**Background**

Owners of private pools want the floor, walls and waterline cleaned without standing over the job. We need a corded robotic pool cleaner that drives itself through the water, scrubs the surface and filters what it loosens. One person puts it in, lifts it out and empties it.

**Goals**

- Serve pools up to 12 m by 6 m and 5 m deep, in a two-hour cycle.
- Travel at 0.2 m/s or more, and scrub a strip at least 240 mm wide.
- Steer both ways and climb walls to the waterline.
- Filter at least 13 m³/h, hold back particles of 100 µm, and store at least 3.5 litres of debris.
- Let the owner empty it without tools and without touching the debris.
- Let the owner clear a blocked pump with a screwdriver.

**Constraints**

- Volume: 60,000 a year.
- Size: within 500 mm long, 460 mm wide and 330 mm high. Mass: at most 8.5 kg without the cable.
- It is lifted out with one hand while still draining: allow 150 N. Owners also haul on the cable: allow 150 N.
- Supply: an existing poolside unit gives 29 V DC and 120 W through an 18 m floating cable, 9 mm across, with two cores of 1.5 mm².
- Electrics: IP68 at 5 m.
- Environment: chlorinated water, grit and sun, 5 to 45 °C.
- The maker assembles in house and moulds plastics. Its regular suppliers cover sheet metal, die casting, machining, extrusion, rubber, foam, springs, thermoforming, electronics, motors and standard parts.

---

## What the pool and the supply ask

At 0.2 m/s and 240 mm, two hours sweep 0.2 × 0.24 × 7,200 = 346 m², nearly five times a 72 m² floor. That leaves time for walls and turns.

Power is the tight limit. The cable has 36 m of 1.5 mm² copper, about 0.41 Ω. At 4.1 A it drops 1.7 V, so 24 V motors suit the supply. The pump takes 2.7 A from the rail and the drive 1.3 A. With 0.1 A for the electronics, that is 4.1 A, or 119 W.

The machine weighs 74 N in air. The 150 N lift allows for trapped water and a jerk.

## One drive motor, and a stream that steers

| Choice | Taken | Alternative | Why it loses |
|---|---|---|---|
| Steering | one drive, pump stream sent sideways | a drive motor per side | a second equal motor makes 5.4 A, 157 W; two half-size ones fit, but add a wet shaft, seal and bearings |
| Running gear | two tracks | four driven wheels | the rear pair needs its own transmission; a track is one |
| Filter | basket lifted out from above | bag emptied through the belly | the owner turns 7.5 kg over, wet |
| Pump | upright, ahead of the basket | above the basket | it must be moved at each emptying |

The tracks always turn together. The right front wheel drives the right track, the rear brush carries the drive across, and the left track follows.

## From pinion to pool floor

The gearmotor gives 1.5 N m at 130 rpm. A 14-tooth pinion in a 54-tooth inner gear turns the wheel at 33.7 rpm. On a 64.4 mm pitch radius that is 0.227 m/s.

The pull before losses is 1.5 × 54/14 / 0.0644 = 90 N. Water drag at that speed is about 500 × 1.1 × 0.12 m² × 0.227² = 3.4 N, so most of the margin serves the brushes and jams.

The tooth force is 1.5 / 0.014 / cos 20° = 114 N, and it acts 28.5 mm outside the nearer bearing. The shaft therefore has two 6902 bearings of its own, 15 mm apart. The outer one carries 114 × 43.5/15 = 331 N, or 463 N at the motor's peak of 2.1 N m, well within its static rating of about 2.2 kN. The gearmotor only turns the shaft through a slot.

The tracks have no tensioner. They are moulded 1 % short and stretched on, and guide teeth run in grooves in the wheels.

## Two brushes at different speeds

The front brush is 265 mm long and the rear one 290 mm. Both reach about 1.7 mm below the tracks, so the floor bends their fins.

A gear in the right wheel turns the front brush at 130 rpm. Its tips move at 0.53 m/s, 2.3 times the travel. The rear brush turns with its wheels, and its tips reach only 0.28 m/s. It wipes more than it scrubs; that is the price of using it as the axle.

## Moving the water

The impeller is 68 mm across on a 24 mm hub, with a 42 mm pitch. At 2,800 rpm it sweeps 0.00318 m² × 0.042 m × 46.7/s = 22 m³/h. I expect 15 to 17 m³/h after slip.

At 15 m³/h the top outlet's 1,885 mm² gives 2.2 m/s. That jet carries 10 W, against 59 W at the motor's shaft; the rest covers filter, duct and impeller losses. If it leaves square to the surface, it presses the robot down with 4.17 kg/s × 2.2 m/s = 9 N. At a friction of 0.6, the robot may weigh about 5 N in water and still hold on a wall. Two foam floats in the lid lift 1.6 N and help to keep it upright.

For a turn, a servo swings a vane with two curved leaves. The leaves are concentric with the spindle, so water pressure acts through the axis. If 0.08 bar pressed one leaf, 47 × 76 mm, against its chamber, friction would take about 0.3 × 28 N × 0.0335 m = 0.28 N m. That is above the servo's rated 0.2 but within its peak of 0.5, which a short swing may use.

The side outlet lies 67 mm ahead of the middle of the tracks' contact. Its duct narrows to about 1,090 mm². If the flow falls to 12 m³/h, the jet gives about 10.2 N and turns the robot with 0.68 N m. The tracks can't run at different speeds, so they scrub both along and across. Their contact lies 0.21 m from its middle on average, so with 5 N on them they resist with up to 0.6 × 5 × 0.21 = 0.63 N m. The margin is thin, and rests on those 5 N: the wet weight must be worked out from the pieces' volumes before release, and the floats enlarged if it is higher.

The basket's neck has 0.2 mm of play round the inlet collar. Left open, it would let 100 µm grit past the filter, so a soft lip inside the neck lies on the collar's rim, and the pump's suction presses it down. Free, its edge hangs 0.8 mm lower, and it has 1.2 mm of room to bend up, so the basket may sit 0.8 mm too high or 1.2 mm too low. The lip leaves the rim as soon as the basket rises, so it doesn't drag.

## Keeping 5 m of water out

Both motors and the board share one housing. At 5 m the water presses its cover shut with about 0.05 N/mm² × 22,200 mm² = 1,110 N. Ribs stiffen the plate. A 3 mm O-ring seals radially and is squeezed by about 19 %, so the seal doesn't depend on clip force. Twin-lip seals close the two shafts.

The pump motor loses about 15 W. A silicone sleeve leads it to the wetted pot, whose 3 mm plastic wall may add 15 W × 0.003 m / (0.25 W/m K × 0.008 m²) = 23 K.

## Pieces at 60,000 a year

This volume pays for moulds with slides. Walls are mostly 2.5 to 3 mm, with 0.6° of draft on most features and rounded inside corners. Faces where mould halves shut on each other generally lean 3°.

| Pieces | Material | Process |
|---|---|---|
| Chassis, inner shell, nose, surround, lid, covers, brush holders | ASA, for sun | injection moulding |
| Housing, its cover, drive cap, brush adapters, cable clamp | PP-GF30, for stiffness in water | injection moulding; the cap's bearing seat is bored |
| Wheels, gears, ribbed bushings, vane, latch | acetal | injection moulding |
| Front wheel bushings | HDPE | injection moulding |
| Tracks; brush skins, basket's neck lip | TPU; TPE | injection moulding; the lip onto the basket's floor, with whose PP it fuses, round a core that folds inward, as the neck is wider above the lip |
| Impeller; its guard | PA6-GF30; PP | injection moulding |
| Manifold halves, filter panels | ABS | injection moulding |
| Basket frame, floor, handle | PP | injection moulding |
| Skirts, flaps; motor sleeves | EPDM; silicone | pressed |
| Brush tubes | PVC pipe, 50 × 2.4 mm | sawn, bored, notched |
| Drive shaft | stainless 316 | turned, milled, ground |
| Gearmotor plate; pump plate | galvanised steel; stainless 304 | stamped |
| Basket springs | stainless 304 | coiled |

Motors, servo, bearings, seals, connectors, pins and 316 screws are bought.

## Cable and leads

The cable enters through the deck and ends in a keyed elbow plug. A clamp on the inner shell takes its pull before the plug does. Inside, the board's five headers differ in series or pin count, so no lead fits another's place. Leads to the housing cover have loops, so they can be plugged with the cover held beside the box.

## Building it and opening it again

The chassis takes skirts, springs, brushes, wheels, tracks and side covers. The sealed motor unit is built separately, lowered in and slid sideways, so that its pinion enters the right wheel. Then come inner shell, cable, nose, surround, manifold, pump cover, basket and lid.

To reach the impeller, the owner opens the lid, pulls the cable's strain relief out of the deck, takes out two cover screws and four manifold screws, and unplugs the servo. The manual has the owner unplug the supply first. If that is forgotten, the cable is still live, and the pump could start on a finger. Before each start of the pump, and at each turn while it runs, the board therefore swings the vane, and it keeps the pump off unless the servo's current jumps: water in the open socket could pass for a servo at rest. A dead servo then stops the cleaning too. Replacing the motor unit is a workshop job: the running gear stays on, but the upper body and inner shell come off.

## Verdict against the brief

| Target | Result |
|---|---|
| 0.2 m/s | met: 0.227 m/s at rated speed |
| 240 mm strip | met: 265 mm front, 290 mm rear |
| 12 × 6 m pool in two hours | to be tested; 433 m² swept by the front brush |
| Steering, walls, waterline | to be tested; wet weight decides, and is still to be worked out |
| 13 m³/h | to be tested; 15 to 17 expected, perhaps 12 while turning, which would miss: the side outlets must then be widened, and the turning moment calculated again |
| 100 µm | to be tested: the medium holds back 50 µm, and a lip closes the 0.2 mm of play at the basket's neck, but grit on the collar's rim could hold it open |
| 3.5 litres | met: about 4.2 litres (4.9 inside the walls, less panels and inlet neck) |
| Emptying | met: the basket lifts out and its floor swings open over a bin |
| Pump cleared with a screwdriver | met: six screws and the servo's plug; the board keeps the pump off while the servo is unplugged |
| Size | met: 443 × 410 × 298 mm, within 500 × 460 × 330 mm |
| Mass | met: 7.5 kg of the 8.5 kg allowed; the handle's deeper root must fit in the 1 kg left |
| 150 N lift | missed, and to be tested once the root is deeper; estimated 26 MPa at the handle's root, 37 at its peak, and 17 mm of give |
| 150 N on the cable | to be tested |
| 120 W | met at 119 W at rated load, and also in a jam, when the pump is cut back; missed while the servo swings, with up to about 122 W, losses included, until the pump is cut back then too |
| IP68 at 5 m | to be tested |
| 5 to 45 °C, chlorine, sun | to be tested; the motors' temperature in water at 45 °C needs a calculation, and the basket springs must become 316, as chlorinated water can pit 304 |

The handle's give is the price of moulding it in one piece with the surround. Its stress is too high to accept: ASA yields at about 45 MPa, but at only some 36 MPa when it is 45 °C warm, and if the handle breaks, the machine falls on someone's foot. A deeper, ribbed root must bring the peak below 18 MPa, for the usual factor of two in that heat; its size has to be worked out, and the surround gets heavier. In a jam the drive may draw 2.2 A. With the pump still at 2.7 A that would bring the total to 5.0 A, or 145 W, so the controller then cuts the pump to 1.8 A: 2.2 + 1.8 + 0.1 = 4.1 A, or 119 W. The 0.1 A doesn't cover a swing of the vane: the board's 5 V supply can give 1 A, and 4.0 A × 29 V + 5 W = 121 W before its own losses. The controller must cut the pump during a swing as well, which isn't provided for yet.

## The handle is still too weak

The model that follows doesn't have the deeper root yet. This holds up its release, because a broken handle can injure the owner.

design.py (build123d, millimetres) builds the pieces and their assembly, and ends with product, the parts list, where each made piece names the folder of its shop programs. Its other words: bodies: what moves as one, the first standing still; joins: how the copies of a body hold; joints: a tree, each at 0 in the pose drawn; after: joints that move first; holds_by: the pair that keeps a setting, or hand, or load; stops: copies that meet at the end of a range; couples: gears, screws, belts and cables; rolls: how it runs on the floor; cables: drawn only; order: each copy with the way it comes from, and how far; show: about six seconds of the product at work; comes_out: pulls right out; along: threaded on before the wire is fixed; in_place: wound, tied or threaded where it sits; limbs: a latch, tab or flap that bends as part of its piece; yearly: how many are made in a year; spec: the ratings, loads, sizes and flows of such a product; drives: what moves each axis. Part 1 of 4:

FILE: design.py
"""Corded, tracked robotic pool cleaner. The nose points to -y, and the front wheels' axis lies at y = 0."""
import math
from functools import cache

from build123d import *


WALL, DRAFT, SHUT_OFF = 2.5, 0.6, 3  # SHUT_OFF: the lean of faces on which a mould's halves meet
CORNER_R, ROOT_R = WALL / 2, 0.8  # inside corners between walls, and at the roots of ribs and bosses
SIDES = (1, -1)
CUT, KEEP = Mode.SUBTRACT, Mode.INTERSECT
BIG_PILOT, BIG_CLEAR, BIG_BOSS = 3.3, 4.7, 8.4  # for thread-forming screws ST4.2
SMALL_PILOT, SMALL_CLEAR, SMALL_BOSS = 2.3, 3.4, 6.2  # for thread-forming screws ST2.9
PIN_D = 4

# Outer skin. A ring is a section round the body: height, rise toward the rear, front, half width, rear, fullness ahead and behind.
WAIST_Y = 120
NOSE_RINGS = [(80, 0, -56, 183.5, 300, 2.8, 3), (100, 0, -54, 183, 298, 2.8, 3), (135, 0, -46, 181.5, 295, 3, 3), (170, 0, -32, 176, 290, 3.5, 3),
              (202, 0, -17, 168.5, 285, 4, 3), (235, 0, 2, 160.5, 280, 4.5, 3), (280, 0, 30, 149, 275, 5, 3)]
NOSE_LEVELS = tuple(range(80, 281, 5))
SURROUND_RINGS = [(112, 0.19, -78, 184.5, 350, 3.5, 3.7), (152, 0.18, -66, 182, 348, 3.5, 3.7), (160, 0.17, -64, 180.2, 346, 3.5, 3.7), (200, 0.11, -53, 171, 339, 3.5, 3.4),
                  (235, 0.06, -41, 160, 331, 3.6, 3.1), (255, 0.03, -31, 149, 319, 3.8, 3), (275, 0, -18, 131, 296, 3.9, 3), (289, 0, -2, 103, 262, 3.7, 3),
                  (296, 0, 14, 69, 225, 3.4, 3), (299, 0, 36, 34, 190, 3, 3)]
SURROUND_LEVELS = (152, 169, 186, 203, 219, 235, 249, 261, 272, 281, 287.5, 292, 295.5, 297.5, 299)
SURROUND_WALL = 3
CROWN_MIDDLE = [(-65, 160), (-17, 202), (0, 216), (20, 232), (38, 254), (52, 270), (75, 282), (120, 289), (190, 287), (250, 278), (300, 268), (345, 256)]
CROWN_EDGE = [(-65, 158), (-17, 194), (0, 208), (28, 224), (75, 236), (131, 239), (220, 241), (345, 232)]
CROWN_HALF = 160
RIDGE_HALF = [(110, 160), (140, 115), (170, 68), (205, 48), (250, 42), (345, 40)]
SCOOP_HALF = [(110, 149), (160, 148), (225, 142), (270, 126), (288, 98), (304, 40), (345, 0)]
SEAM_Y, SEAM_Z, SEAM_RISE = 131, 235, 0.06  # the plane on which the lid closes
NOSE_EDGE = [(-70, 89), (-52, 91, 30), (-27, 98, 16), (-17, 113, 40), (-3, 138, 25), (24, 146, 60), (112, 130)]
HANDLE_EDGE = [(95, 131), (52, 190, 300), (22, 229, 200), (-17, 277)]
SURROUND_EDGE = [(95, 131), (128, 124, 60), (300, 168, 200), (365, 178)]
HANDLE_BACK = [(SEAM_Y, SEAM_Z), (90, 255, 120), (54, 279, 120), (13, 301)]
SHOULDERS = [(-146, 10), (146, 10), (150.4, 60), (151.8, 129.5), (-151.8, 129.5), (-150.4, 60)]
DECK = [(-127, 150), (-127, 36, 30), (-78, 2, 100), (78, 2, 100), (127, 36, 30), (127, 150)]
LID_EDGE = [(160, 30), (159, 150, 400), (153, 225, 200), (120, 295, 60), (62, 318, 90)]
LID_LEAN = 12
GRIP = [(-116, 12, 6), (-72, -7, 100), (72, -7, 100), (116, 12, 6), (116, 50, 6), (60, 18, 100), (-60, 18, 100), (-116, 50, 6)]
GRIP_DEPTH, GRIP_R, GRIP_SCREW, GRIP_SEAT_Z = 15, 2.5, (36, 6), 279.5
SLOT_Z, SLOT_W, SLOT_H, FLUTE_R, FLUTE_FLOOR = 113, 48, 7, 4.5, ((22, -47), (54, -47.7))
OUTLET = [(58, 212, 7), (113, 156, 12), (141, 224, 12), (72, 249, 9)]
OUTLET_PROUD, LOUVRES, LOUVRE_PITCH, LOUVRE_LEAN = 4.5, 8, 8, 21
DUCT_AT, DUCT_W, DUCT_H, BARB_W = (100, 205), 38, 40, 8
TONGUE_HALF, TONGUE_Y, LATCH_Y = 47, 55, 85
CABLE_AT, CABLE_D, CABLE_SEAT_Z, RELIEF_HOLE, CABLE_SLOT = (64, 27), 9, 235, 26, 21
TOP_OUTLET_Y, TOP_OUTLET_W, TOP_OUTLET_L = 292, 92, 28
HINGE_Y, HINGE_Z, HINGE_X, LID_OPEN = 324, 256, 42, 100
KNUCKLE_R, TAIL_L, ARM_OFF = 4.6, 14.5, 4.4
LINER_Z, LINER_SCREWS = 238.5, ((104, 158), (86, 266))
LATCH_SCREW, LATCH_SEAT_Z, LEAF_W, LEAF_T, LEAF_ROOT_Y, LATCH_SWING = (41.6, 109), 273, 9.6, 3.3, 105, 5.5
CATCH_Y, CATCH_Z, CATCH_T, CATCH_DEPTH, LATCH_STOP_Y, LATCH_STOP_Z = 97, 244.2, 3, 2, 63, 267.8
TOP_OUTLET_SCREW, TOP_OUTLET_SEAT_Z = (16, 269), 265
DECK_SCREW, DECK_SEAT_Z = (116, 84), 246
POSTS = ((144, 70, 165), (143, 140, 165), (134, 246, 180))  # the nose's and the surround's screws: x, y, height of the seat
WELL_WEB_T, WELL_WEB_Z = 2.1, 168  # a web ties each front screw well of the surround to its flank, and takes the handle's pull
LEDGE_RELIEF_X, LEDGE_RELIEF_W = 153, 6.5  # a round relief in the ledge's front edge lets the handle's root flex
FLOAT_AT, FLOAT_SIZE = (68, 204), (56, 100, 15)

# Running gear. Lengths along an axle count outward from the chassis's side face.
SIDE_X, WHEELBASE, FRONT_Z = 164, 335, 70
FRONT_TEETH, REAR_TEETH, TRACK_TEETH, PITCH_R = 38, 19, 92, 64.4
REAR_PITCH_R = PITCH_R * REAR_TEETH / FRONT_TEETH
REAR_Z = FRONT_Z - PITCH_R + REAR_PITCH_R
SPAN = math.hypot(WHEELBASE, FRONT_Z - REAR_Z)
TILT = math.degrees(math.atan2(REAR_Z - FRONT_Z, WHEELBASE))
TRACK_FROM, TRACK_W, BELT_IN, BELT_OUT, RIB_H, TOOTH_H, GUIDE_H, GROOVE_FROM = 3, 38, -0.4, 3, 2.6, 4.3, 3.2, 24
TRACK_STRETCH = 1.5  # the loop is drawn as moulded, so far inside where its wheels hold it: 1 % short, for 30 N of tension; stretched, its ribs stand on z = 0
FLANGE_AT, STUB_D, STUB_L, STUB_ROOT_R, WHEEL_WEB = 32, 26, 30, 1.2, 21.5
MODULE, PINION_TEETH, RING_TEETH, SHIFT, BACKLASH, GEAR_END = 2, 14, 54, 0.3, 0.2, 17
GEAR_CENTRES = MODULE * (RING_TEETH - PINION_TEETH) / 2
PINION_ANGLE, BRUSH_ANGLE, HOLDER_ANGLE = 30, 235, 105
GEAR_HEX, GEAR_SEAT, WHEEL_HEX, WHEEL_HEX_FROM, WHEEL_HEX_TO = 12, -5.5, 21, 17.5, 29.5
JOURNAL_D, BUSH_D, BUSH_L, REAR_BUSH_AT, FRONT_BUSH_AT = 26, 33, 18.5, -1.5, -26
TUBE_D, TUBE_WALL, FRONT_BRUSH_L, REAR_BRUSH_L = 50, 2.4, 265, 290  # PVC pipe 50 x 2.4 to EN 1452
SOCKET_BORE, SOCKET_L, PLUG_PRESS, NOTCH_W, NOTCH_L = 46, 26, 0.08, 8, 12  # each end of the pipe is bored to a taper for its adapter
THRUST_D, THRUST_AT = 31.6, -3.4  # the rear adapter's step
FRONT_FINS, REAR_FINS, FRONT_SLITS, REAR_SLITS = 16, 14, 19, 10
FRONT_BRUSH_R, REAR_BRUSH_R = 38.4, 39  # stretched on their tubes, the brushes reach 1.7 below the tracks: the floor bends each row of fins as it passes
SLEEVE_BORE, SLEEVE_T, LAP_W, BUTTONS = TUBE_D - 1, 2.2, 5.6, 8
HOLDER_SCREWS, HOLDER_PILOT_D = (28, 44), 37.5
COVER_AT, COVER_BOSSES, COVER_CLIPS = 38, ((33, 93), (-33, 93), (0, 86), (19, 246), (-19, 246), (0, 262)), (72, 283)
CLIP_W, COVER_EDGE = 16, BELT_IN - TRACK_STRETCH - 0.3
ARM_RIB_X, ARM_RIB = 15, [(229, -1), (229, 6), (240, 16), (275, 16), (301, 9), (302, 2.3), (327, 2.3), (327, -1)]  # stiffen the arms that carry the rear axle
POCKET_AT, POCKET_W, POCKET_H, POCKET_D, PLATE_SCREW, PLATE_AT = (190, 49.5), 64, 57, 24, 42, 12

# Chassis
FLOOR_Z, CHASSIS_WALL, RIM_Y, RIM_Z, RIM_RISE, CHEEK_R = 18, 3, 26, 144.2, 0.12, 59.5
BELLY = [(-90, 79), (17, 79, 40), (21, FLOOR_Z, 8), (274, FLOOR_Z, 8), (292, 80, 45), (390, 88), (390, 300), (-90, 300)]
RIM_FLANGE = [(160, 27), (172.5, 58, 80), (176.5, 130, 300), (169, 252, 120), (131, 316, 70), (55, 338, 120)]
INLET_Y, INLET_W, INLET_L, COLLAR_Z = 185, 170, 28, 58
SPRINGS, SPRING_D, SPRING_WIRE, SPRING_FREE = ((96, 166), (96, 242)), 14, 0.9, 32
SKIRT_Y, SKIRT_PLUGS, SKIRT_L, PLUG_D = (148, 222), (-112, -66, -22, 22, 66, 112), 250, 4.4
DRAIN_WINDOWS, DRAIN_PLUGS, DRAIN_PLUG_Y = (-75, -45, -15, 15, 45, 75), (-75, -45, -15, 15, 45, 75), 304

# Motor unit
BOX_AT, BOX_W, BOX_L, BOX_R, BOX_Z, BOX_TOP, BOX_WALL = (0, 65), 190, 126, 45, 58, 134, 3
MOUTH_L, MOUTH_IN, GLAND_Z, GLAND_W, GLAND_DEPTH, CORD_D = 9, 0.7, 129, 4, 2.4, 3  # for an O-ring 165 x 3: stretched 3 %, squeezed 19 %
BOX_LEGS, LEG_Z = ((62, 50), (62, 104)), 36
BOX_CLIPS = ((-28, 2, 270), (28, 2, 270), (-40, 128, 90), (40, 128, 90), (95, 65, 0), (-95, 76, 180))
BARREL_X, BARREL_D, CAP_EARS, CAP_EAR_R, PLATE_R = -126, 54, (190, 350), 33.5, 22
GEARBOX_PLATE_D, GEARBOX_HOLE, PUMP_PLATE, PUMP_HOLE = 53.2, 12.2, (84, 44, 8), 22.2
NOSE_D, LAND_D, SHAFT_THREAD_L, TANG_W, SLOT_L = 34.2, 17.5, 10, 5, 7
SHAFT_D, MOTOR_SHAFT_D, MOTOR_FLAT, PLATE_T, GEARBOX_D = 15.01, 8, 3, 1.5, 36
GEARBOX_PCD, PUMP_PCD, PUMP_PLATE_SCREW, PUMP_FACE_Z = 28, 40, 36, 122.5
PUMP_AT, PUMP_D, PUMP_L, IMPELLER_Z, IMPELLER_D, IMPELLER_PITCH = (0, 88), 60, 92, 154, 68, 42
PUMP_TERMINALS, LEAD_D = (-20, -40), 3.6
BOARD_AT, BOARD_Z, BOARD_W, BOARD_L, BOARD_R, BOARD_T, BOARD_HOLES = (60, 66), 70, 52, 84, 10, 1.6, ((-19, -35), (19, -35), (-19, 35), (19, 35))
SOCKET_AT, SOCKET_D, SERVO_SOCKET_AT, SERVO_SOCKET_D, SOCKET_H, LAMP_Z = (-9, 21), 24, (-66, 32), 18, 30, 110
SUPPLY_PLUG, DRIVE_PLUG, SERVO_PLUG, LAMP_PLUG, PUMP_PLUG = (0, -35), (-20, -21), (-21, -7), (-21, 4), (-20, 19)  # on the board
DESICCANT_AT, DESICCANT = (-58, 88), (30, 40, 10)
GUARD_SCREWS, GUARD_BARS = ((0, 40), (49, 104), (-49, 104)), 18
MANIFOLD_Z, ARM_TOP, ARM_KNEE, ARM_END = 180, 227, 92, 104
SPOUT_HALF, SPOUT_Z, SPOUT_SILL, SPOUT_STEP, SPOUT_TOP, FINGER_BAR_X = 32.5, 232, 241, 266.5, 280.5, 5.6
VANE_Z, VALVE_R, VANE_LEAF, VANE_SWING, SPINDLE_D = 217.5, 34, (-26, 62), 56, 10
DUCT_R = 1  # in the ducts' corners; it leaves the vane's edges 0.2 clear
SIDE_PORT, TOP_PORT = (-24, 5), 63  # where the ports lie round the vane, in degrees from level
MANIFOLD_FEET, FOOT_T = ((42, 42), (84, 127)), 4
MANIFOLD_DEPTH, MANIFOLD_SCREWS, SERVO_SCREWS, SERVO_FACE_Y = 41, ((52, 232), (66, 175)), (-28, 12), 45

# Filter basket
BASKET_Y, BASKET_W, BASKET_L, BASKET_Z, BASKET_TOP, BASKET_DRAFT = 213, 230, 132, 49, 236, 2
PANEL_Z, PANEL_H, LONG_PANEL, SHORT_PANEL, PANEL_DEPTH, PANEL_TAPER, PANEL_CATCH = 146, 134, 176, 82, 9, 2.6, 2.65
BAIL_Z, FLOOR_HINGE_Y, FLOOR_HINGE_Z, FLOOR_CATCH_Z, NECK_Z, FLOOR_LATCH_SWING = 227, 275, 60, 66, 86, 7
TRAY_Z, LIP_H, LIP_GAP, TAB_HALF, LUG_X, EAR_X, PIN_L = BASKET_Z - WALL, 6.5, 0.1, 11, 108.6, 112, 10  # the floor is a tray under the frame's edge

# Inner shell
HOOD, HOOD_Z = [(-108, -10.5, 57.5), (108, -10.5, 57.5), (108, 160), (-108, 160)], 166.5
WELL_W, WELL_L, WELL_R, WELL_Z = 245, 158, 22, BASKET_TOP - WALL
CLAMP_AT, CLAMP_Z, CLAMP_L, CLAMP_T, CLAMP_SCREW, CLAMP_BITE, HORN_R = (27, SOCKET_AT[1]), 187, 13, 3.5, 11.5, 0.5, 14
SHROUD_R = IMPELLER_D / 2 + 3.85
SHELL_SLOPE, PANE_Y, PANE_W, PANE_T = [(0, 130, 4), (-22, 100, 4)], -15.7, 13.6, 1.5


def tan(angle):
    return math.tan(math.radians(angle))


def polar(r, angle, about=(0, 0)):
    return about[0] + r * math.cos(math.radians(angle)), about[1] + r * math.sin(math.radians(angle))


def both(*spots):
    """Each spot and its mirror image across x = 0."""
    return [(s * x, *rest) for x, *rest in spots for s in SIDES]


def ease(t):
    t = min(max(t, 0), 1)
    return t * t * (3 - 2 * t)


def read(table, at, column=1):
    """A value between the rows of a table, on a curve that never overshoots them."""
    xs, ys = [r[0] for r in table], [r[column] for r in table]
    rates = [(b - a) / (v - u) for a, b, u, v in zip(ys, ys[1:], xs, xs[1:])]
    slopes = [rates[0], *(2 * p * q / (p + q) if p * q > 0 else 0 for p, q in zip(rates, rates[1:])), rates[-1]]
    k = min(max(sum(x <= at for x in xs) - 1, 0), len(rates) - 1)
    h = xs[k + 1] - xs[k]
    t = (at - xs[k]) / h
    return (1 + 2 * t) * (1 - t) ** 2 * ys[k] + t * (1 - t) ** 2 * h * slopes[k] + t * t * (3 - 2 * t) * ys[k + 1] + t * t * (t - 1) * h * slopes[k + 1]


def outline(corners, grow=0.0, z=0.0):
    """A closed outline through corners (x, y) or (x, y, radius), grown outward."""
    spots = [Vector(c[0], c[1], z) for c in corners]
    hand = math.copysign(1, sum(a.X * b.Y - a.Y * b.X for a, b in zip(spots, spots[1:] + spots[:1])))
    turns = []
    for k, p in enumerate(spots):
        u, v = (p - spots[k - 1]).normalized(), (spots[(k + 1) % len(spots)] - p).normalized()
        p = p + Vector(u.Y + v.Y, -u.X - v.X) * (hand * grow / (1 + u.dot(v)))
        if len(corners[k]) > 2 and corners[k][2]:
            r = max(corners[k][2] + grow * hand * math.copysign(1, u.cross(v).Z), 0.2)
            half = math.acos(u.dot(v)) / 2
            turns.append((p - u * r * math.tan(half), p + (v - u).normalized() * r * (1 / math.cos(half) - 1), p + v * r * math.tan(half)))
        else:
            turns.append((p,))
    edges = []
    for turn, after, a, b in zip(turns, turns[1:] + turns[:1], spots, spots[1:] + spots[:1]):
        assert (after[0] - turn[-1]).dot(b - a) > 0, f"no room for the radii between {a} and {b}"
        edges += [Edge.make_three_point_arc(*turn)] if len(turn) > 1 else []
        edges.append(Edge.make_line(turn[-1], after[0]))
    return Wire(edges)


def oblong(w, h, r=0, at=(0, 0)):
    return [(at[0] + sx * w / 2, at[1] + sy * h / 2, r) for sx, sy in ((-1, -1), (1, -1), (1, 1), (-1, 1))]


def prism(corners, z0, z1, draft=0.0, grow=0.0, on=Plane.XY):
    """An outline drawn at z0 and run to z1, narrowing by the draft."""
    if not draft:
        return Solid.extrude(on * Face(outline(corners, grow, z0)), on.z_dir * (z1 - z0))
    return Solid.make_loft([on * outline(corners, grow, z0), on * outline(corners, grow - abs(z1 - z0) * tan(draft), z1)], ruled=True)


def across(corners, half=250, grow=0.0):
    """A side outline (y, z) run across the robot."""
    return prism(corners, -half, half, grow=grow, on=Plane.YZ)


def turned(profile, at=(0, 0), on=Plane.XY):
    """A profile (r, z) revolved about the plane's normal through at."""
    return Solid.revolve(on * Pos(*at) * Rot(90, 0, 0) * Face(outline(profile)), 360, Axis(on.from_local_coords((*at, 0)), on.z_dir))


def peg(d, z0, z1, at=(0, 0), draft=0.6, on=Plane.XY):
    """A boss or a core pin, d across at z0 and narrowing toward z1."""
    return turned([(0, z0), (d / 2, z0), (d / 2 - abs(z1 - z0) * tan(draft), z1), (0, z1)], at, on)


def boss(d, z0, z1, at=(0, 0), draft=DRAFT, on=Plane.XY, root=ROOT_R):
    """A peg that stands on a face at z0, with a radius at its root."""
    foot, sunk = d / 2 + root + 0.05, z0 - math.copysign(0.5, z1 - z0)
    return turned([(0, sunk), (foot, sunk), (foot, z0), (d / 2, z0, root), (d / 2 - abs(z1 - z0) * tan(draft), z1), (0, z1)], at, on)


def socket(d, floor, mouth, at=(0, 0), draft=DRAFT, on=Plane.XY, root=ROOT_R):
    """A cored hollow, d across at its floor, with a radius round that floor."""
    return turned([(0, floor), (d / 2, floor, root), (d / 2 + abs(mouth - floor) * tan(draft), mouth), (0, mouth)], at, on)


def rib_section(thick, z0, z1, draft=DRAFT, root=ROOT_R):
    """The outline (across, z) of a rib that stands on a face at z0, with a radius at each root."""
    foot = thick / 2 + root + 0.05
    return mirrored([(foot, z0 - math.copysign(0.5, z1 - z0)), (foot, z0), (thick / 2, z0, root), (thick / 2 - abs(z1 - z0) * tan(draft), z1)])


def creases(shape, way):
    """The sharp edges of a shape: its outside ones for way 1, its inside ones for -1."""
    beside, sharp = {}, ShapeList()
    for face in shape.faces():
        for edge in face.edges():
            other, at = beside.setdefault(edge, face), edge @ 0.5
            if other is not face and way * face.normal_at(at).cross(other.normal_at(at)).dot(edge % 0.5) > 0.35:
                sharp.append(edge)
    return sharp


def inside_corners(shape, where=lambda at: True):
    return creases(shape, -1).filter_by(lambda edge: where(edge @ 0.5))


def rounded(shape, r, where=lambda at: True):
    """A body with a radius on its outside edges; taken from a piece, it leaves round inside corners."""
    return shape.fillet(r, creases(shape, 1).filter_by(lambda edge: where(edge @ 0.5)))


def ring(inner, outer, z0, z1):
    return turned([(inner / 2, z0), (outer / 2, z0), (outer / 2, z1), (inner / 2, z1)])


def pilot(d, mouth, floor, at=(0, 0), on=Plane.XY):
    """The cored hole for a thread-forming screw, d across half way down."""
    return peg(d + abs(floor - mouth) * tan(DRAFT), mouth, floor, at, DRAFT, on)


def brick(x0, x1, y0, y1, z0, z1):
    return Solid.make_box(abs(x1 - x0), abs(y1 - y0), abs(z1 - z0), Plane((min(x0, x1), min(y0, y1), min(z0, z1))))


def hexagon(flats):
    return [polar(flats / math.sqrt(3), 60 * k) for k in range(6)]


def mirrored(corners):
    """A whole outline from its half at +x."""
    return corners + [(-c[0], *c[1:]) for c in corners[::-1]]


def pair(shape):
    """A feature and its mirror image across x = 0."""
    return [shape, shape.mirror(Plane.YZ)]


def round_z(shape, count, start=0.0):
    return [Rot(0, 0, start + 360 * k / count) * shape for k in range(count)]


def facing(at, way, x_dir=None):
    """The place of a piece whose z points that way."""
    return Location(Plane(origin=at, x_dir=x_dir, z_dir=way))


def axle(side, at, angle=90.0):
    """A plane on the chassis's side face at (y, z): its z points outward, and its y lies at that angle from the robot's y."""
    up = Vector(0, *polar(1, angle))
    return Plane(origin=(side * SIDE_X, *at), x_dir=up.cross(Vector(side, 0, 0)), z_dir=(side, 0, 0))


def toothed(count, flank, z, grow=0.0):
    """The outline of a wheel with a tooth on +y. flank: (radius, half thickness), from the root to the tip."""
    edges, spot = [], lambda r, angle: Vector(*polar(r, angle), z)
    flank = [(r + grow, math.degrees((half + grow) / (r + grow))) for r, half in flank]
    for k in range(count):
        middle, after = 90 + 360 * k / count, 90 + 360 * (k + 1) / count
        up, down = [spot(r, middle - a) for r, a in flank], [spot(r, middle + a) for r, a in flank[::-1]]
        side = Edge.make_three_point_arc if len(flank) == 3 else Edge.make_line
        edges += [side(*up), Edge.make_line(up[-1], down[0]), side(*down), Edge.make_line(down[-1], spot(flank[0][0], after - flank[0][1]))]
    return Wire(edges)


def teeth(count, flank, z0, z1, draft):
    return Solid.make_loft([toothed(count, flank, z0), toothed(count, flank, z1, -abs(z1 - z0) * tan(draft))], ruled=True)


def involute(count, radii, play):
    """The flank of a 20 degree tooth at three radii."""
    pitch_r, roll = MODULE * count / 2, lambda angle: math.tan(angle) - angle
    half = (MODULE * (math.pi / 2 + 2 * SHIFT * tan(20)) + play) / (2 * pitch_r) + roll(math.radians(20))
    return [(r, r * (half - roll(math.acos(min(pitch_r * math.cos(math.radians(20)) / r, 1))))) for r in radii]


def teardrop(out, z):
    """The outline that lies out beyond the track's pitch line; y runs from the front axle to the rear one."""
    front, rear = (lambda a: Vector(*polar(PITCH_R + out, a), z)), (lambda a: Vector(*polar(REAR_PITCH_R + out, a, (0, SPAN)), z))
    return Wire([Edge.make_line(front(-TILT), rear(-TILT)), Edge.make_three_point_arc(rear(-TILT), rear(90), rear(180 + TILT)),
                 Edge.make_line(rear(180 + TILT), front(180 + TILT)), Edge.make_three_point_arc(front(180 + TILT), front(270), front(-TILT))])


def along_track(share):
    """A place on the pitch line of the track as moulded, with y pointing out of the loop."""
    big, small = PITCH_R - TRACK_STRETCH, REAR_PITCH_R - TRACK_STRETCH
    front, rear = big * math.radians(90 - TILT), small * math.radians(90 + TILT)
    run = min(share, 1 - share) * 2 * (front + WHEELBASE + rear)
    if run < front:
        angle = math.degrees(run / big) - 90
        x, y = polar(big, angle)
    elif run < front + WHEELBASE:
        angle = -TILT
        x, y = polar(run - front, 90 + angle, polar(big, angle))
    else:
        angle = math.degrees((run - front - WHEELBASE) / small) - TILT
        x, y = polar(small, angle, (0, SPAN))
    return Pos(x, y) * Rot(0, 0, angle - 90) if share <= 0.5 else Pos(-x, y) * Rot(0, 0, 90 - angle)


PINION_AT, BRUSH_AT = polar(GEAR_CENTRES, PINION_ANGLE, (0, FRONT_Z)), polar(GEAR_CENTRES, BRUSH_ANGLE, (0, FRONT_Z))
FRONT_AT, REAR_AT = (0, FRONT_Z), (WHEELBASE, REAR_Z)


def ring_point(rings, level, turn):
    rise, front, half, rear, ahead, behind = (read(rings, level, k) for k in range(1, 7))
    c, s = math.sin(turn), math.cos(turn)
    n = behind if s > 0 else ahead
    r = (abs(c) ** n + abs(s) ** n) ** (-1 / n)
    y = WAIST_Y + r * s * (rear - WAIST_Y if s > 0 else WAIST_Y - front)
    return Vector(half * r * c, y, level + rise * (y - WAIST_Y))


def nose_point(level, turn):
    """The nose, with the shallow scoop in which its light slot lies."""
    p = ring_point(NOSE_RINGS, level, turn)
    high = level - (SLOT_Z - 11) - p.X ** 2 / 1400
    return p + Vector(0, 3 * ease(high / 8) * (1 - ease((high - 8) / 36)) * ease((125 - abs(p.X)) / 100) * (p.Y < WAIST_Y), 0)


def surround_point(level, turn):
    return ring_point(SURROUND_RINGS, level, turn)


def beneath(point, level, turn, inset):
    """The point that lies inset under a skin."""
    normal = (point(level + 0.1, turn) - point(level - 0.1, turn)).cross(point(level, turn + 0.01) - point(level, turn - 0.01))
    return point(level, turn) - normal.normalized() * inset


def skin(point, levels, inset, count=20):
    """The solid inside a skin, or inside the surface that lies inset beneath it."""
    sections, turns = [], [math.pi * k / count for k in range(count + 1)]
    for level in levels:
        spots = [beneath(point, level, turn, inset) for turn in turns]
        if level in (levels[0], levels[-1]):  # the end faces are flat
            rise = (point(level, 0) - point(level, math.pi))
            foot = beneath(point, level, math.pi / 2, inset).Z
            spots = [Vector(p.X, p.Y, foot + (p.Y - WAIST_Y) * rise.Z / rise.Y) for p in spots]
        ways = [Vector(spots[1].X, 0, 0), Vector(-spots[-2].X, 0, 0)]
        other = [Vector(-p.X, p.Y, p.Z) for p in spots[::-1]]
        sections.append(Wire([Edge.make_spline(p, w, parameters=list(range(count + 1)), scale=False) for p, w in ((spots, ways), (other, ways[::-1]))]))
    return Solid.make_loft(sections)


@cache
def nose_skin(inset=0.0):
    return skin(nose_point, NOSE_LEVELS, inset)


@cache
def surround_skin(inset=0.0):
    return skin(surround_point, SURROUND_LEVELS, inset).fuse(skin(surround_point, (SURROUND_RINGS[0][0], SURROUND_LEVELS[0]), inset))


def crown_z(x, y):
    """Height of the deck and the lid: a dome, with a scoop between the lid's ridge and its border on each side, and a lip at its outlet."""
    middle, edge = read(CROWN_MIDDLE, y), read(CROWN_EDGE, y)
    z = middle - (middle - edge) * (abs(x) / CROWN_HALF) ** 2.7
    if y > RIDGE_HALF[0][0]:
        beside = ease((abs(x) - read(RIDGE_HALF, y)) / 20)
        scoop = 3.5 * ease((165 - abs(x)) / 30) + 4.5 * ease((read(SCOOP_HALF, y) - abs(x)) / 14) * ease((y - SEAM_Y - 4) / 20)
        z += 6 * ease((y - 250) / 34) * (1 - ease((y - 284) / 40)) * (1 - beside) - scoop * beside
    return z


def deck_z(x, y):
    """The pump cover swells on each side of the latch."""
    return crown_z(x, y) + WALL * ease((y - TONGUE_Y + 5) / 30) * ease((SEAM_Y - y) / 30) * ease((DECK[-1][0] - abs(x)) / 60)


def under_crown(x, y, inset, height=crown_z):
    return height(x, y) - inset * math.hypot(1, height(x + 0.5, y) - height(x - 0.5, y), height(x, y + 0.5) - height(x, y - 0.5))


@cache
def crown(height, y0, y1, step, inset):
    """All that lies under the crown between y0 and y1."""
    rows, sections = round((y1 - y0) / step), []
    for k in range(rows + 1):
        y = y0 + (y1 - y0) * k / rows
        top = [Vector(x, y, under_crown(x, y, inset, height)) for x in range(-190, 191, step)]
        foot = [top[-1], Vector(top[-1].X, y, 60), Vector(top[0].X, y, 60), top[0]]
        sections.append(Wire([Edge.make_spline(top, parameters=list(range(len(top)))), *(Edge.make_line(a, b) for a, b in zip(foot, foot[1:]))]))
    return Solid.make_loft(sections)


# ---- Running gear

def make_track():
    """Endless loop, toothed inside and ribbed outside. The teeth rise at their outer end, and run there in the wheels' grooves."""
    end, tip, guide_from, guide_to = TRACK_FROM + TRACK_W, BELT_IN - TOOTH_H, GROOVE_FROM + 0.6, FLANGE_AT - 0.6
    with BuildPart() as track:
        extrude(Face(teardrop(BELT_OUT - TRACK_STRETCH, TRACK_FROM), [teardrop(BELT_IN - TRACK_STRETCH, TRACK_FROM)]), TRACK_W, dir=(0, 0, 1))
        side = [(1, TRACK_FROM), (tip, TRACK_FROM), (tip, guide_from), (tip - GUIDE_H, guide_from + 0.6), (tip - GUIDE_H, guide_to - 0.6), (BELT_IN, guide_to), (1, guide_to)]
        tooth = prism([(-2.3, 0.5), (-1, tip - GUIDE_H), (1, tip - GUIDE_H), (2.3, 0.5)], TRACK_FROM, guide_to) & across(side, 3)
        add([along_track(k / TRACK_TEETH) * tooth for k in range(TRACK_TEETH)])
        tread = Plane(origin=(0, 0, (TRACK_FROM + end) / 2), x_dir=(1, 0, 0), z_dir=(0, 1, 0))
        rib = Solid.make_loft([tread * outline(oblong(8, TRACK_W - 0.6), z=BELT_OUT - 0.6), tread * outline(oblong(2.4, TRACK_W - 6), z=BELT_OUT + RIB_H)], ruled=True)
        add([along_track(2 * k / TRACK_TEETH) * rib for k in range(TRACK_TEETH // 2)])
    return track.part


def guide_groove(pitch_r, reach=9):
    """The groove in which a wheel guides its track both ways."""
    floor, flare = pitch_r + BELT_IN - TOOTH_H - GUIDE_H - 0.3, reach * tan(3) - 0.4
    return turned([(floor, GROOVE_FROM + 0.4, CORNER_R), (floor + reach, GROOVE_FROM - flare), (floor + reach, FLANGE_AT + flare), (floor, FLANGE_AT - 0.4, CORNER_R)])


def sprocket(count, pitch_r):
    """The teeth that drive a track, its groove and its flange; the track is stretched over the teeth's tips."""
    inside = pitch_r + BELT_IN
    root = inside - TOOTH_H - 0.25
    tooth = [(root, -2.1, [ROOT_R]), (inside, -1.7, []), (inside, 1.7, []), (root, 2.1, [ROOT_R])]
    toothed_rim = prism([(*polar(r, 90 + 360 * k / count + math.degrees(half / r)), *radius) for k in range(count) for r, half, radius in tooth], GROOVE_FROM + 1, TRACK_FROM, DRAFT)
    return toothed_rim + peg(2 * inside - 0.4, GROOVE_FROM + 1, FLANGE_AT + WALL) - guide_groove(pitch_r)


def make_front_wheel():
    face, web_top, bore, rim = FLANGE_AT + WALL, WHEEL_WEB + WALL, STUB_D + 5.4, 53.6
    with BuildPart() as wheel:
        add(sprocket(FRONT_TEETH, PITCH_R))
        add(socket(2 * rim - 0.2, web_top, face, root=CORNER_R), mode=CUT)
        ring = involute(RING_TEETH, (52.7, 55, 57.1), BACKLASH)
        add(teeth(RING_TEETH, ring, WHEEL_WEB, TRACK_FROM, -DRAFT), mode=CUT)  # inner gear
        add([boss(bore + 5.4, WHEEL_WEB, 2.3, root=CORNER_R), boss(bore + 5.4, web_top, STUB_L - 0.3, root=CORNER_R)])  # hub
        add(round_z(prism(rib_section(1.9, web_top, web_top + 4, 2), bore / 2 + 1, rim + 0.5, on=Plane.YZ), 4, 45))
        add(round_z(prism([(19, 0, 12), (48, -21, 3), (51.5, 0, 50), (48, 21, 3)], WHEEL_WEB - 1, web_top + 1), 4), mode=CUT)  # four spokes
        add(peg(bore, 2, face), mode=CUT)
        add(turned([(0, 2), (bore / 2 + 0.9, 2), (bore / 2 - 0.4, 3.3), (0, 3.3)]), mode=CUT)
    return wheel.part


def make_wheel_bushing():
    outer = STUB_D + 5.1
    with BuildPart() as bushing:
        with BuildSketch():
            Circle(20)
        extrude(amount=2)
        add(peg(outer, 2, STUB_L))
        add(peg(STUB_D + 0.15, 0, STUB_L), mode=CUT)
        add(prism(oblong(3.6, 3, at=(0, STUB_D / 2 - 0.9)), STUB_L, STUB_L - 6, 1))  # lug in the stub's groove
        chamfer(bushing.faces().sort_by(Axis.Z)[0].inner_wires()[0].edges(), 1.2)  # clears the radius at the stub's root
    return bushing.part


def make_wheel_disc():
    with BuildPart() as disc:
        with BuildSketch():
            Circle(22)
            Circle(BIG_CLEAR / 2, mode=CUT)
        extrude(amount=WALL)
        chamfer(disc.faces().sort_by(Axis.Z)[-1].outer_wire().edges(), 0.8)
        add(turned([(8, 0), (8.3, -2.5), (9.8, -2.5), (10.2, 0)]))  # pilot
        add(prism(oblong(3.6, 3.4, at=(0, 2.3 - STUB_D / 2)), 0, -2.5, 1))  # key
    return disc.part


def make_rear_wheel():
    face, web, hub = FLANGE_AT + WALL, WHEEL_HEX_FROM + 3, WHEEL_HEX + 8
    with BuildPart() as wheel:
        add(sprocket(REAR_TEETH, REAR_PITCH_R))
        add([socket(48.2, web, TRACK_FROM), socket(42.8, web + WALL, face)], mode=CUT)
        add([boss(hub, web, WHEEL_HEX_FROM), boss(hub, web + WALL, WHEEL_HEX_TO + WALL)])
        add(prism(hexagon(WHEEL_HEX + 0.2), WHEEL_HEX_FROM, WHEEL_HEX_TO, DRAFT), mode=CUT)
        with BuildSketch(Plane.XY.offset(WHEEL_HEX_TO)):
            Circle(BIG_CLEAR / 2)
            with PolarLocations(7.2, 6):
                Circle(2.2)
        extrude(amount=WALL, mode=CUT)
    return wheel.part


def make_ribbed_bushing():
    with BuildPart() as bushing:
        add(teeth(12, [(BUSH_D / 2 - 1.1, 1.5), (BUSH_D / 2 + 0.04, 1)], 0, BUSH_L, -DRAFT))  # crush ribs
        add(peg(JOURNAL_D + 0.3, 0, BUSH_L), mode=CUT)
        add(turned([(0, 0), (JOURNAL_D / 2 + 0.7, 0), (JOURNAL_D / 2 - 0.3, 1), (0, 1)]), mode=CUT)
    return bushing.part


def tube_socket(mouth, way, grow=0.0):
    """The taper in a brush tube's end."""
    return peg(SOCKET_BORE + grow, mouth, mouth + way * SOCKET_L, draft=0.5)


def adapter(brush_l, bush_at, shoulder, flats, end, thrust=None):
    """The plug that is pressed into a brush tube's end, with its journal and its hexagon; thrust is where a step behind the journal ends."""
    mouth, r = brush_l / 2 - SIDE_X, (SOCKET_BORE + PLUG_PRESS) / 2
    journal, tip = JOURNAL_D + 2 * (bush_at - mouth) * tan(DRAFT), mouth - SOCKET_L + 1
    with BuildPart() as plug:
        add(turned([(0, tip), (r - 0.9, tip), (r - (mouth - tip - 1.5) * tan(0.5), tip + 1.5), (r, mouth), (27.5, mouth), (27.5, mouth + WALL), (0, mouth + WALL)]))
        add([peg(journal, mouth, shoulder)] + ([peg(THRUST_D, mouth, thrust)] if thrust else []))
        add(prism(hexagon(flats), shoulder, end, DRAFT))
        add(prism(oblong(NOTCH_W - 0.2, 3, at=(0, TUBE_D / 2 - 1.9)), mouth, mouth - NOTCH_L + NOTCH_W / 2, DRAFT))  # lug in the tube's notch
        add([peg(2 * r - 2 * WALL, tip, mouth), peg(journal - 2 * WALL, mouth, shoulder - WALL)] + ([peg(THRUST_D - 2 * WALL, mouth, thrust - WALL)] if thrust else []), mode=CUT)
        add([peg(3.4, mouth - 1, mouth + WALL + 1, polar(18.2, a), 0) for a in range(0, 360, 60)], mode=CUT)  # let the tube flood and drain
        add(peg(BIG_BOSS, shoulder - WALL, min(end - 16, shoulder - WALL - 1)))
        add(pilot(BIG_PILOT, end, end - 15), mode=CUT)
    return plug.part


def make_rear_adapter():
    """Its step bears on the inside of the chassis's cheek and its wheel on the bushing, so that it is held both ways."""
    with BuildPart() as plug:
        add(adapter(REAR_BRUSH_L, REAR_BUSH_AT, WHEEL_HEX_FROM, WHEEL_HEX, WHEEL_HEX_TO, THRUST_AT))
        add([peg(4.8, WHEEL_HEX_TO, WHEEL_HEX_FROM, polar(7, 60 * k)) for k in range(6)], mode=CUT)
    return plug.part


def make_front_adapter():
    return adapter(FRONT_BRUSH_L, FRONT_BUSH_AT, GEAR_SEAT, GEAR_HEX - 0.1, TRACK_FROM)


def brush_tube(length):
    with BuildPart() as tube:
        with BuildSketch(Plane.YZ):
            Circle(TUBE_D / 2)
            Circle(TUBE_D / 2 - TUBE_WALL, mode=CUT)
        extrude(amount=length / 2, both=True)
        with BuildSketch():
            with GridLocations(length, 0, 2, 1):
                SlotOverall(2 * NOTCH_L, NOTCH_W)
        extrude(amount=TUBE_D, mode=CUT)
        add([Plane.YZ * tube_socket(s * length / 2, -s) for s in SIDES], mode=CUT)
    return tube.part


def make_front_brush_tube():
    return brush_tube(FRONT_BRUSH_L)


def make_rear_brush_tube():
    return brush_tube(REAR_BRUSH_L)


def brush_skin(length, radius, fins, slits):
    """Slit fins on a soft sleeve."""
    face = SLEEVE_BORE / 2 + SLEEVE_T
    with BuildPart() as sleeve:
        with BuildSketch():
            Circle(face)
            with PolarLocations(face - 0.5, fins):
                Polygon((0, -0.8), (radius - face + 0.5, -0.4), (radius - face + 0.5, 0.4), (0, 0.8), align=None)
            Circle(SLEEVE_BORE / 2, mode=CUT)
        extrude(amount=length / 2, both=True)
        slit = turned([(face + 2, -0.5), (radius + 1, -0.65), (radius + 1, 0.65), (face + 2, 0.5)])
        add([Pos(0, 0, length * (k / (slits + 1) - 0.5)) * slit for k in range(1, slits + 1)], mode=CUT)
        lap = Plane.YZ.rotated((0, 0, 180 / fins))
        add(prism(oblong(LAP_W, length - 8, 1), face - 0.5, face + 0.5, 15, on=lap))
        add([peg(LAP_W - 2, face, face + 1.2, (0, length * ((k + 0.5) / BUTTONS - 0.5)), 15, lap) for k in range(BUTTONS)])
        add(peg(SLEEVE_BORE + 2, -length / 2, 3 - length / 2, draft=20), mode=CUT)  # lead-in; it slides on over a cushion of air, as a grip does
    return sleeve.part


def make_front_brush():
    return brush_skin(FRONT_BRUSH_L, FRONT_BRUSH_R, FRONT_FINS, FRONT_SLITS)


def make_rear_brush():
    return brush_skin(REAR_BRUSH_L, REAR_BRUSH_R, REAR_FINS, REAR_SLITS)


def cheek(z):
    """Thickness of the chassis's cheeks, which carry the axles, at a height."""
    return 2.6 + (z - FLOOR_Z) * tan(DRAFT)


def holder_body(share=0.0):
    """The brush holder's outside, or what lies that share of the way through its wall."""
    shape = mirrored([(19.4, -19.4, 19.3), (19.4, 6, 30), (11, HOLDER_SCREWS[1] + 8, 6)])
    return prism(shape, FRONT_BUSH_AT - WALL * (1 - share), 0, -DRAFT, -WALL * share)


def holder_windows():
    return pair(prism(oblong(11, 11.6, at=(15, 31)), 1, -17, SHUT_OFF))


def beyond_holder():
    """What lies beyond the face with which the holder bears on the chassis's cheek."""
    return across([(y, -cheek(polar(y, HOLDER_ANGLE, BRUSH_AT)[1])) for y in (-90, 90)] + [(90, 60), (-90, 60)], 90)


def make_brush_holder():
    back = FRONT_BUSH_AT - WALL
    with BuildPart() as holder:
        add(holder_body())
        add(holder_body(1) - peg(BUSH_D + 2 * WALL, FRONT_BUSH_AT - 1, 2), mode=CUT)
        add([peg(BIG_BOSS, back + 1, 0, (0, y)) for y in HOLDER_SCREWS])
        add([pilot(BIG_PILOT, 0, FRONT_BUSH_AT, (0, y)) for y in HOLDER_SCREWS], mode=CUT)
        add([*holder_windows(), beyond_holder()], mode=CUT)
        add(peg(HOLDER_PILOT_D, -4, -0.4))  # pilot in the cheek's notch, which sets the gears' centres
        add([peg(BUSH_D, FRONT_BUSH_AT, 1, draft=-DRAFT), peg(JOURNAL_D + 2, back, FRONT_BUSH_AT, draft=0)], mode=CUT)
    return holder.part


def make_gear():
    """The drive pinion and the brush gear."""
    pitch_r = MODULE * PINION_TEETH / 2
    flank = involute(PINION_TEETH, (pitch_r - MODULE * (1.25 - SHIFT), pitch_r + 0.5, pitch_r + MODULE * (1 + SHIFT)), -BACKLASH)
    with BuildPart() as gear:
        add(teeth(PINION_TEETH, flank, TRACK_FROM, GEAR_END, DRAFT))
        add(peg(18, TRACK_FROM, GEAR_SEAT))
        add(peg(19, GEAR_END, TRACK_FROM + WALL), mode=CUT)
        add(prism(hexagon(GEAR_HEX + 0.25), GEAR_SEAT, TRACK_FROM, DRAFT), mode=CUT)
        with BuildSketch():
            Circle(BIG_CLEAR / 2)
        extrude(amount=GEAR_END, mode=CUT)
    return gear.part


def clip_catch(along):
    """Where a side cover's clip catches behind the chassis's wall."""
    y, z = polar(along, TILT, FRONT_AT)
    return -0.15 - (cheek(z) if y > 250 else side_wall(z))


def gate_pocket():
    """Sinks the side cover's gate, so that what is left of it doesn't rub the track"""
    return prism(oblong(6, 8, at=(PITCH_R + COVER_EDGE + 1.8, 0)), COVER_AT - WALL - 1, COVER_AT + 0.4, 2)

def make_side_cover():
    face = COVER_AT + WALL
    with BuildPart() as cover:
        add(Solid.make_loft([teardrop(COVER_EDGE, COVER_AT - 2.5), teardrop(COVER_EDGE - 0.1, face)], ruled=True))
        fillet(cover.faces().sort_by(Axis.Z)[-1].edges(), 2)
        add(Solid.make_loft([teardrop(COVER_EDGE - 2.1, COVER_AT - 2.5), teardrop(COVER_EDGE - 2.2, COVER_AT)], ruled=True), mode=CUT)
        add(prism(oblong(2, 11, 0.8, (PITCH_R + COVER_EDGE - 2, 0)), COVER_AT, COVER_AT - WALL, 2))  # keeps the wall behind the gate's pocket
        add(gate_pocket(), mode=CUT)
        for (x0, y0), (x1, y1) in zip(COVER_BOSSES[:3], COVER_BOSSES[3:]):
            rib = Pos(x0, y0) * Rot(0, 0, -math.degrees(math.atan2(x1 - x0, y1 - y0)))
            add(rib * prism([(-0.75, -25), (0.75, -25), (0.75, y1 - y0 + 30), (-0.75, y1 - y0 + 30)], COVER_AT, COVER_AT - 2.8, 1))
        add([Pos(0, y) * ring(d - 3, d, COVER_AT - 2, COVER_AT) for y, d in ((0, 50), (SPAN, 28))] + round_z(brick(24, 56, -0.75, 0.75, COVER_AT - 2, COVER_AT), 6, 30))  # ribs over the wheels
        add([peg(10, COVER_AT, 0, at) for at in COVER_BOSSES])
        chamfer(cover.edges().filter_by(GeomType.CIRCLE).group_by(Axis.Z)[0], 0.6)
        add([peg(6.6, 0, COVER_AT, at, 0.5) for at in COVER_BOSSES], mode=CUT)
        for along, way in zip(COVER_CLIPS, (-1, 1)):
            catch = clip_catch(along)
            add(prism(oblong(CLIP_W, 2.9, at=(0, along + way * 0.4)), COVER_AT, catch - 4, 0.9))
            add(across([(along, catch), (along + way * 1.9, catch), (along + way * 1.9, catch - 0.6), (along + way * 0.8, catch - 3.8), (along, catch - 3.8)], CLIP_W / 2 - 2))
    return cover.part


def make_side_plate():
    """Closes the pocket in the chassis's side."""
    box = oblong(POCKET_W + 5, POCKET_H + 5, 4)
    with BuildPart() as plate:
        add(prism(box, PLATE_AT + WALL, 0, 1))
        add(prism(box, PLATE_AT, -1, -1, -WALL), mode=CUT)
        fillet(inside_corners(plate.part), CORNER_R)
        with BuildSketch(Plane.XY.offset(PLATE_AT)):
            SlotCenterToCenter(2 * PLATE_SCREW, 12)
            with GridLocations(2 * PLATE_SCREW, 0, 2, 1):
                Circle(BIG_CLEAR / 2, mode=CUT)
        extrude(amount=WALL)
    return plate.part


# ---- Chassis

def side_wall(z):
    return 3.7 - (z - FLOOR_Z) * tan(DRAFT)


def rim_z(y):
    return RIM_Z + RIM_RISE * (y - RIM_Y)


def tub_plan(z, share=0.0):
    """The tub's outline at a height: on its outer face, or that share of the way through its wall."""
    up, wall = z - FLOOR_Z, share * CHASSIS_WALL
    x, front, rear = SIDE_X - share * side_wall(z), -29 - 0.02 * up + wall, 304 + 0.13 * up - wall
    return mirrored([(100 - 0.3 * wall, front, 120 - wall), (x, front + 34 - 0.3 * wall), (x, 250 + 0.03 * up - wall),
                     (153 - 0.6 * wall, 252 + 0.04 * up - wall), (126 - 0.05 * up - 0.6 * wall, rear, 48 - wall)])


@cache
def tub(share=0.0):
    walls = Solid.make_loft([outline(tub_plan(z, share), z=z) for z in (10, 200)], ruled=True)
    return walls & across(BELLY, grow=-share * CHASSIS_WALL)


def under_rim(drop=0.0):
    return across([(-90, 0), (390, 0), (390, rim_z(390)), (RIM_Y, RIM_Z, 4), *SHELL_SLOPE, (-90, 100)], grow=-drop)


def post(at, top, share=0.0, r=ROOT_R):
    """A hollow post that rises from the floor: its outside, or what lies that share of the way through its wall."""
    wall = share * WALL
    return turned([(0, FLOOR_Z - share), (10 - wall, FLOOR_Z - share), (7 - wall, top - wall, share * r), (0, top - wall)], at)


def collar(share=0.0):
    return prism(oblong(INLET_W, INLET_L, 3, (0, INLET_Y)), COLLAR_Z + share, FLOOR_Z - share, -1, WALL * (1 - share))


def wall_ribs():
    """The fine upright ribs on the tub's sides, rear and front."""
    ribs, low, high = [], 80, 195
    head = outline(tub_plan(high), z=high)
    for foot in outline(tub_plan(low), z=low).edges():
        count = round(foot.length / 8)
        for k in range(count):
            a, way = foot @ ((k + 0.5) / count), foot % ((k + 0.5) / count)
            b = head.closest_points(a)[0]
            on_side = abs(a.X) > SIDE_X - 0.1
            if a.X < 0 or on_side and a.Y < 130 or not on_side and a.X > (130 if a.Y < 100 else 149):
                continue
            start = (134 - 0.195 * a.Y if on_side else 86 if a.Y > 100 else 81) - low
            a += (b - a) * (start / (high - low))
            ends = [Plane(origin=p, x_dir=way, z_dir=(0, 0, 1)) * outline([(-w, 1), (-w + 0.7, -0.8), (w - 0.7, -0.8), (w, 1)]) for p, w in ((a, 1.3), (b, 2.3))]
            ribs += pair(Solid.make_loft(ends, ruled=True)) if a.X > 1 else [Solid.make_loft(ends, ruled=True)]
    return ribs


def axle_stub():
    """The front wheel's hollow stub, with two webs to the boss for its screw."""
    hollow = peg(STUB_D - 2 * WALL, STUB_L, 0) - peg(BIG_BOSS + 0.4, 0, STUB_L) - prism(oblong(STUB_D, 1.8), 0, STUB_L - 8, DRAFT)
    with BuildPart() as stub:
        add(boss(STUB_D, 0, STUB_L, root=STUB_ROOT_R))
        add(rounded(hollow, ROOT_R, lambda at: at.Z < STUB_L - 1), mode=CUT)
        add(prism(oblong(4, 60), STUB_L + 1, STUB_L - 6.5, 1) - peg(BIG_BOSS + 2, 0, STUB_L + 2), mode=CUT)
    return stub.part


def side_features():
    """What stands on the chassis's left side face, and what is sunk into it."""
    front, rear, cover = axle(1, FRONT_AT), axle(1, REAR_AT), axle(1, FRONT_AT, TILT)
    pocket, plate = axle(1, POCKET_AT), axle(1, POCKET_AT, 90)
    standing = [rear * peg(BUSH_D + 2 * WALL, -1, REAR_BUSH_AT + BUSH_L)]
    standing += [cover * peg(13.8, -1, 12, at) for at in COVER_BOSSES]
    standing += [cover * rib for rib in pair(prism(oblong(WALL, 100, at=(ARM_RIB_X, 278)), -1, 20, DRAFT) & across(ARM_RIB))]
    standing += [plate * peg(BIG_BOSS, -1, PLATE_AT, (s * PLATE_SCREW, 0)) for s in SIDES]
    sunk = [front * pilot(BIG_PILOT - 0.1, STUB_L, 0), pocket * rounded(prism(oblong(POCKET_W, POCKET_H, 3), 1, -POCKET_D, 1), CORNER_R, lambda at: at.Z < 0)]
    sunk += [cover * socket(9.5, 0, 20, at) for at in COVER_BOSSES]
    sunk += [plate * pilot(BIG_PILOT, PLATE_AT, -5, (s * PLATE_SCREW, 0)) for s in SIDES]
    sunk += [rear * peg(BUSH_D, REAR_BUSH_AT, 20, draft=-DRAFT), axle(1, REAR_AT, 125) * prism(oblong(JOURNAL_D + 1.5, 80, 13.7, (0, -26.2)), -6, 20, -DRAFT)]
    sunk += [axle(1, BRUSH_AT) * prism(oblong(HOLDER_PILOT_D + 0.1, 80, HOLDER_PILOT_D / 2, (0, HOLDER_PILOT_D / 2 - 39.95)), -4, 1)]
    sunk += [axle(1, BRUSH_AT, HOLDER_ANGLE) * peg(BIG_CLEAR, -6, 1, (0, y), 0) for y in HOLDER_SCREWS]
    sunk += [cover * prism(oblong(CLIP_W + 1, 4.8, at=(0, y - way * 1.1)), -5, 1) for y, way in zip(COVER_CLIPS, (-1, 1))]
    return standing, sunk


def cheeks():
    """The plates that carry the front and rear axles."""
    disc = peg(2 * CHEEK_R, SIDE_X - 10, SIDE_X, FRONT_AT, 0, Plane.YZ) - brick(0, 200, 22, 90, 0, 200)
    arm = prism([(240, FLOOR_Z), (WHEELBASE + 22, FLOOR_Z, 18), (WHEELBASE + 22, 58, 19), (240, 80)], SIDE_X - 10, SIDE_X, on=Plane.YZ)
    plate = prism([(SIDE_X - cheek(FLOOR_Z), FLOOR_Z), (SIDE_X, FLOOR_Z), (SIDE_X, 140), (SIDE_X - cheek(140), 140)], -400, 100, on=Plane.XZ)
    return [plate & disc, plate & arm]


def drain_windows():
    return [prism(oblong(24, 13, 1, (x, 291)), 90, 30, 1) for x in DRAIN_WINDOWS]


def posts(share=0.0):
    return [post((x, y), z - WALL - 14, share) for x, y, z in both(*POSTS)] + [post(at, LEG_Z, share, 0.5) for at in both(*BOX_LEGS)]


def pinion_hole():
    """Passes the pinion, so that the motor unit comes out with the running gear left on."""
    return axle(-1, PINION_AT) * peg(NOSE_D + 0.2, -5, 1, draft=0)


def rim_flange():
    """The flange round the tub's rim, with the radius under it."""
    with BuildPart() as flange:
        add(tub(0.02))
        add(prism(mirrored(RIM_FLANGE), 100, 200, grow=10) - under_rim(WALL))
        fillet(inside_corners(flange.part, lambda at: at.Y > RIM_Y), CORNER_R)
        add(prism(mirrored(RIM_FLANGE), 100, 200) - brick(-200, 200, -90, RIM_Y + 1.5, 0, 300), mode=KEEP)
    return flange.part


def tub_hollow():
    """The room in the tub, round the pockets' humps, the inlet's collar, the posts and the drain grille's ribs."""
    top, low = POCKET_AT[1] + POCKET_H / 2 + WALL, lambda at: at.Z < 199
    hump = rounded(prism(oblong(2 * POCKET_D, POCKET_W, 1, (SIDE_X, POCKET_AT[0])), FLOOR_Z, top, DRAFT, WALL + 0.6), WALL + CORNER_R, lambda at: at.Z > top - 1)
    bosses = [peg(BIG_BOSS + 0.4, z - WALL - 15, z - WALL, (x, y)) for x, y, z in both(*POSTS)]
    ribs = [prism(oblong(2.2, 44, at=(x, 292)), FLOOR_Z + 1, 90, 0.5) - across(BELLY, grow=-CHASSIS_WALL - 3) for x in (-60, -30, 0, 30, 60)]
    room = rounded(tub(1) - pair(hump) - collar() - posts() - bosses, CHASSIS_WALL / 2, low)
    return rounded(room - ribs, ROOT_R, low)


def spring_peg(at):
    """Grips a basket spring's end coil, which lies in the radius at its root"""
    floor, grip = FLOOR_Z + CHASSIS_WALL, SPRING_D / 2 - SPRING_WIRE
    return turned([(2.5, floor - 1), (2.5, floor), (3.65, floor, ROOT_R), (3.8, floor + 5), (5.4, floor + 5), (grip + 0.03, floor + 3),
                   (grip + 0.07, floor, 0.4), (grip + 1, floor), (grip + 1, floor - 1)], at)


def make_chassis():
    floor = FLOOR_Z + CHASSIS_WALL
    standing, sunk = side_features()
    plates = [s for c in cheeks() for s in pair(c)]
    with BuildPart() as chassis:
        add([tub(), *plates])
        fillet(inside_corners(chassis.part), CORNER_R)
        add([s for f in standing for s in pair(f)])
        fillet(inside_corners(chassis.part), ROOT_R)
        add(wall_ribs())
        add(rim_flange())
        add(under_rim() + plates[:2] + [peg(18, 100, 200, (x, y)) for x, y, _ in both(*POSTS)], mode=KEEP)
        add(tub_hollow(), mode=CUT)
        add([spring_peg(at) for at in both(*SPRINGS)] + pair(axle(1, FRONT_AT) * axle_stub()))
        add([s for f in sunk for s in pair(f)] + [pinion_hole()], mode=CUT)
        add(posts(1) + [collar(1)], mode=CUT)
        add([pilot(BIG_PILOT, z - WALL, z - WALL - 15, (x, y)) for x, y, z in both(*POSTS)] + [peg(BIG_CLEAR, LEG_Z - 4, LEG_Z + 1, at, 0) for at in both(*BOX_LEGS)], mode=CUT)
        add(drain_windows() + [peg(PLUG_D, 60, 90, (x, DRAIN_PLUG_Y), -DRAFT) for x in DRAIN_PLUGS], mode=CUT)
        add([peg(PLUG_D + 0.2, FLOOR_Z - 1, floor + 1, (x, y), 0) for x in SKIRT_PLUGS for y in SKIRT_Y], mode=CUT)
    return chassis.part


def plug(foot, grip, at=(0, 0)):
    """A rubber plug that is pulled through a hole."""
    return turned([(0, foot), (PLUG_D / 2, foot), (PLUG_D / 2, grip), (PLUG_D / 2 + 0.9, grip), (PLUG_D / 2 + 0.9, grip + 0.8), (PLUG_D / 2 - 0.6, grip + 3), (0, grip + 3)], at)


def make_skirt():
    """Slit strip that hangs ahead of or behind the inlet."""
    with BuildPart() as skirt:
        with BuildSketch(Plane.YZ):
            Polygon((-6, 0), (-6, -2), (5, -2), (6.4, -15), (7.6, -15), (7.6, 0), align=None)
        extrude(amount=SKIRT_L / 2, both=True)
        add([brick(x - 0.6, x + 0.6, 4, 9, -16, -5) for x in range(-100, 101, 25)], mode=CUT)
        add([plug(-1, CHASSIS_WALL, (x, 0)) for x in SKIRT_PLUGS])
    return skirt.part


def make_drain_flap():
    """Lies under the drain grille; the pump sucks it shut, and it falls open when the robot is lifted out."""
    with BuildPart() as flap:
        add(across(BELLY, 92, 2.2) - across(BELLY, 93))
        add(across([(270, 46), (312, 34), (312, 100), (270, 100)]), mode=KEEP)
        hump = across(BELLY, 93, -CHASSIS_WALL)
        for x in DRAIN_PLUGS:
            add(peg(PLUG_D, 60, 84, (x, DRAIN_PLUG_Y), 0) & across(BELLY, 93, 1))
            add(peg(PLUG_D + 2, 60, 84, (x, DRAIN_PLUG_Y), 0) & hump)
        add(across(BELLY, 93, -CHASSIS_WALL - 3), mode=CUT)
    return flap.part


def make_basket_spring():
    with BuildPart() as spring:
        with BuildSketch():
            Circle(SPRING_D / 2)
            Circle(SPRING_D / 2 - SPRING_WIRE, mode=CUT)
        extrude(amount=TRAY_Z - FLOOR_Z - CHASSIS_WALL)
    return spring.part


def shell_room(share=0.0):
    """The inner shell's outside, or what lies that share of the way through its wall."""
    wall = share * WALL
    hood = rounded(prism(HOOD, HOOD_Z - wall, 90, -1, -wall), CORNER_R + WALL - wall, lambda at: at.Z > HOOD_Z - wall - 1 and at.Y < 150)
    well = rounded(prism(oblong(WELL_W, WELL_L, WELL_R, (0, BASKET_Y + 0.5)), WELL_Z - wall, 90, -0.8, -wall), CORNER_R, lambda at: at.Z > 200)
    room = hood + well
    room = room if share else room.fillet(WALL - 0.5, inside_corners(room, lambda at: at.Z > 95))
    return room + [socket(15.2 - 2 * wall, z - wall, z - 25, (x, y), 1, root=0.5) for x, y, z in both(*POSTS)]


def foot_lift(y):
    """How far the draft lifts the underside of the manifold's foot at y."""
    return 0.2 + abs(y - PUMP_AT[1]) * tan(DRAFT)


def clamp_screws():
    return [(CLAMP_AT[0], CLAMP_AT[1] + s * CLAMP_SCREW) for s in SIDES]
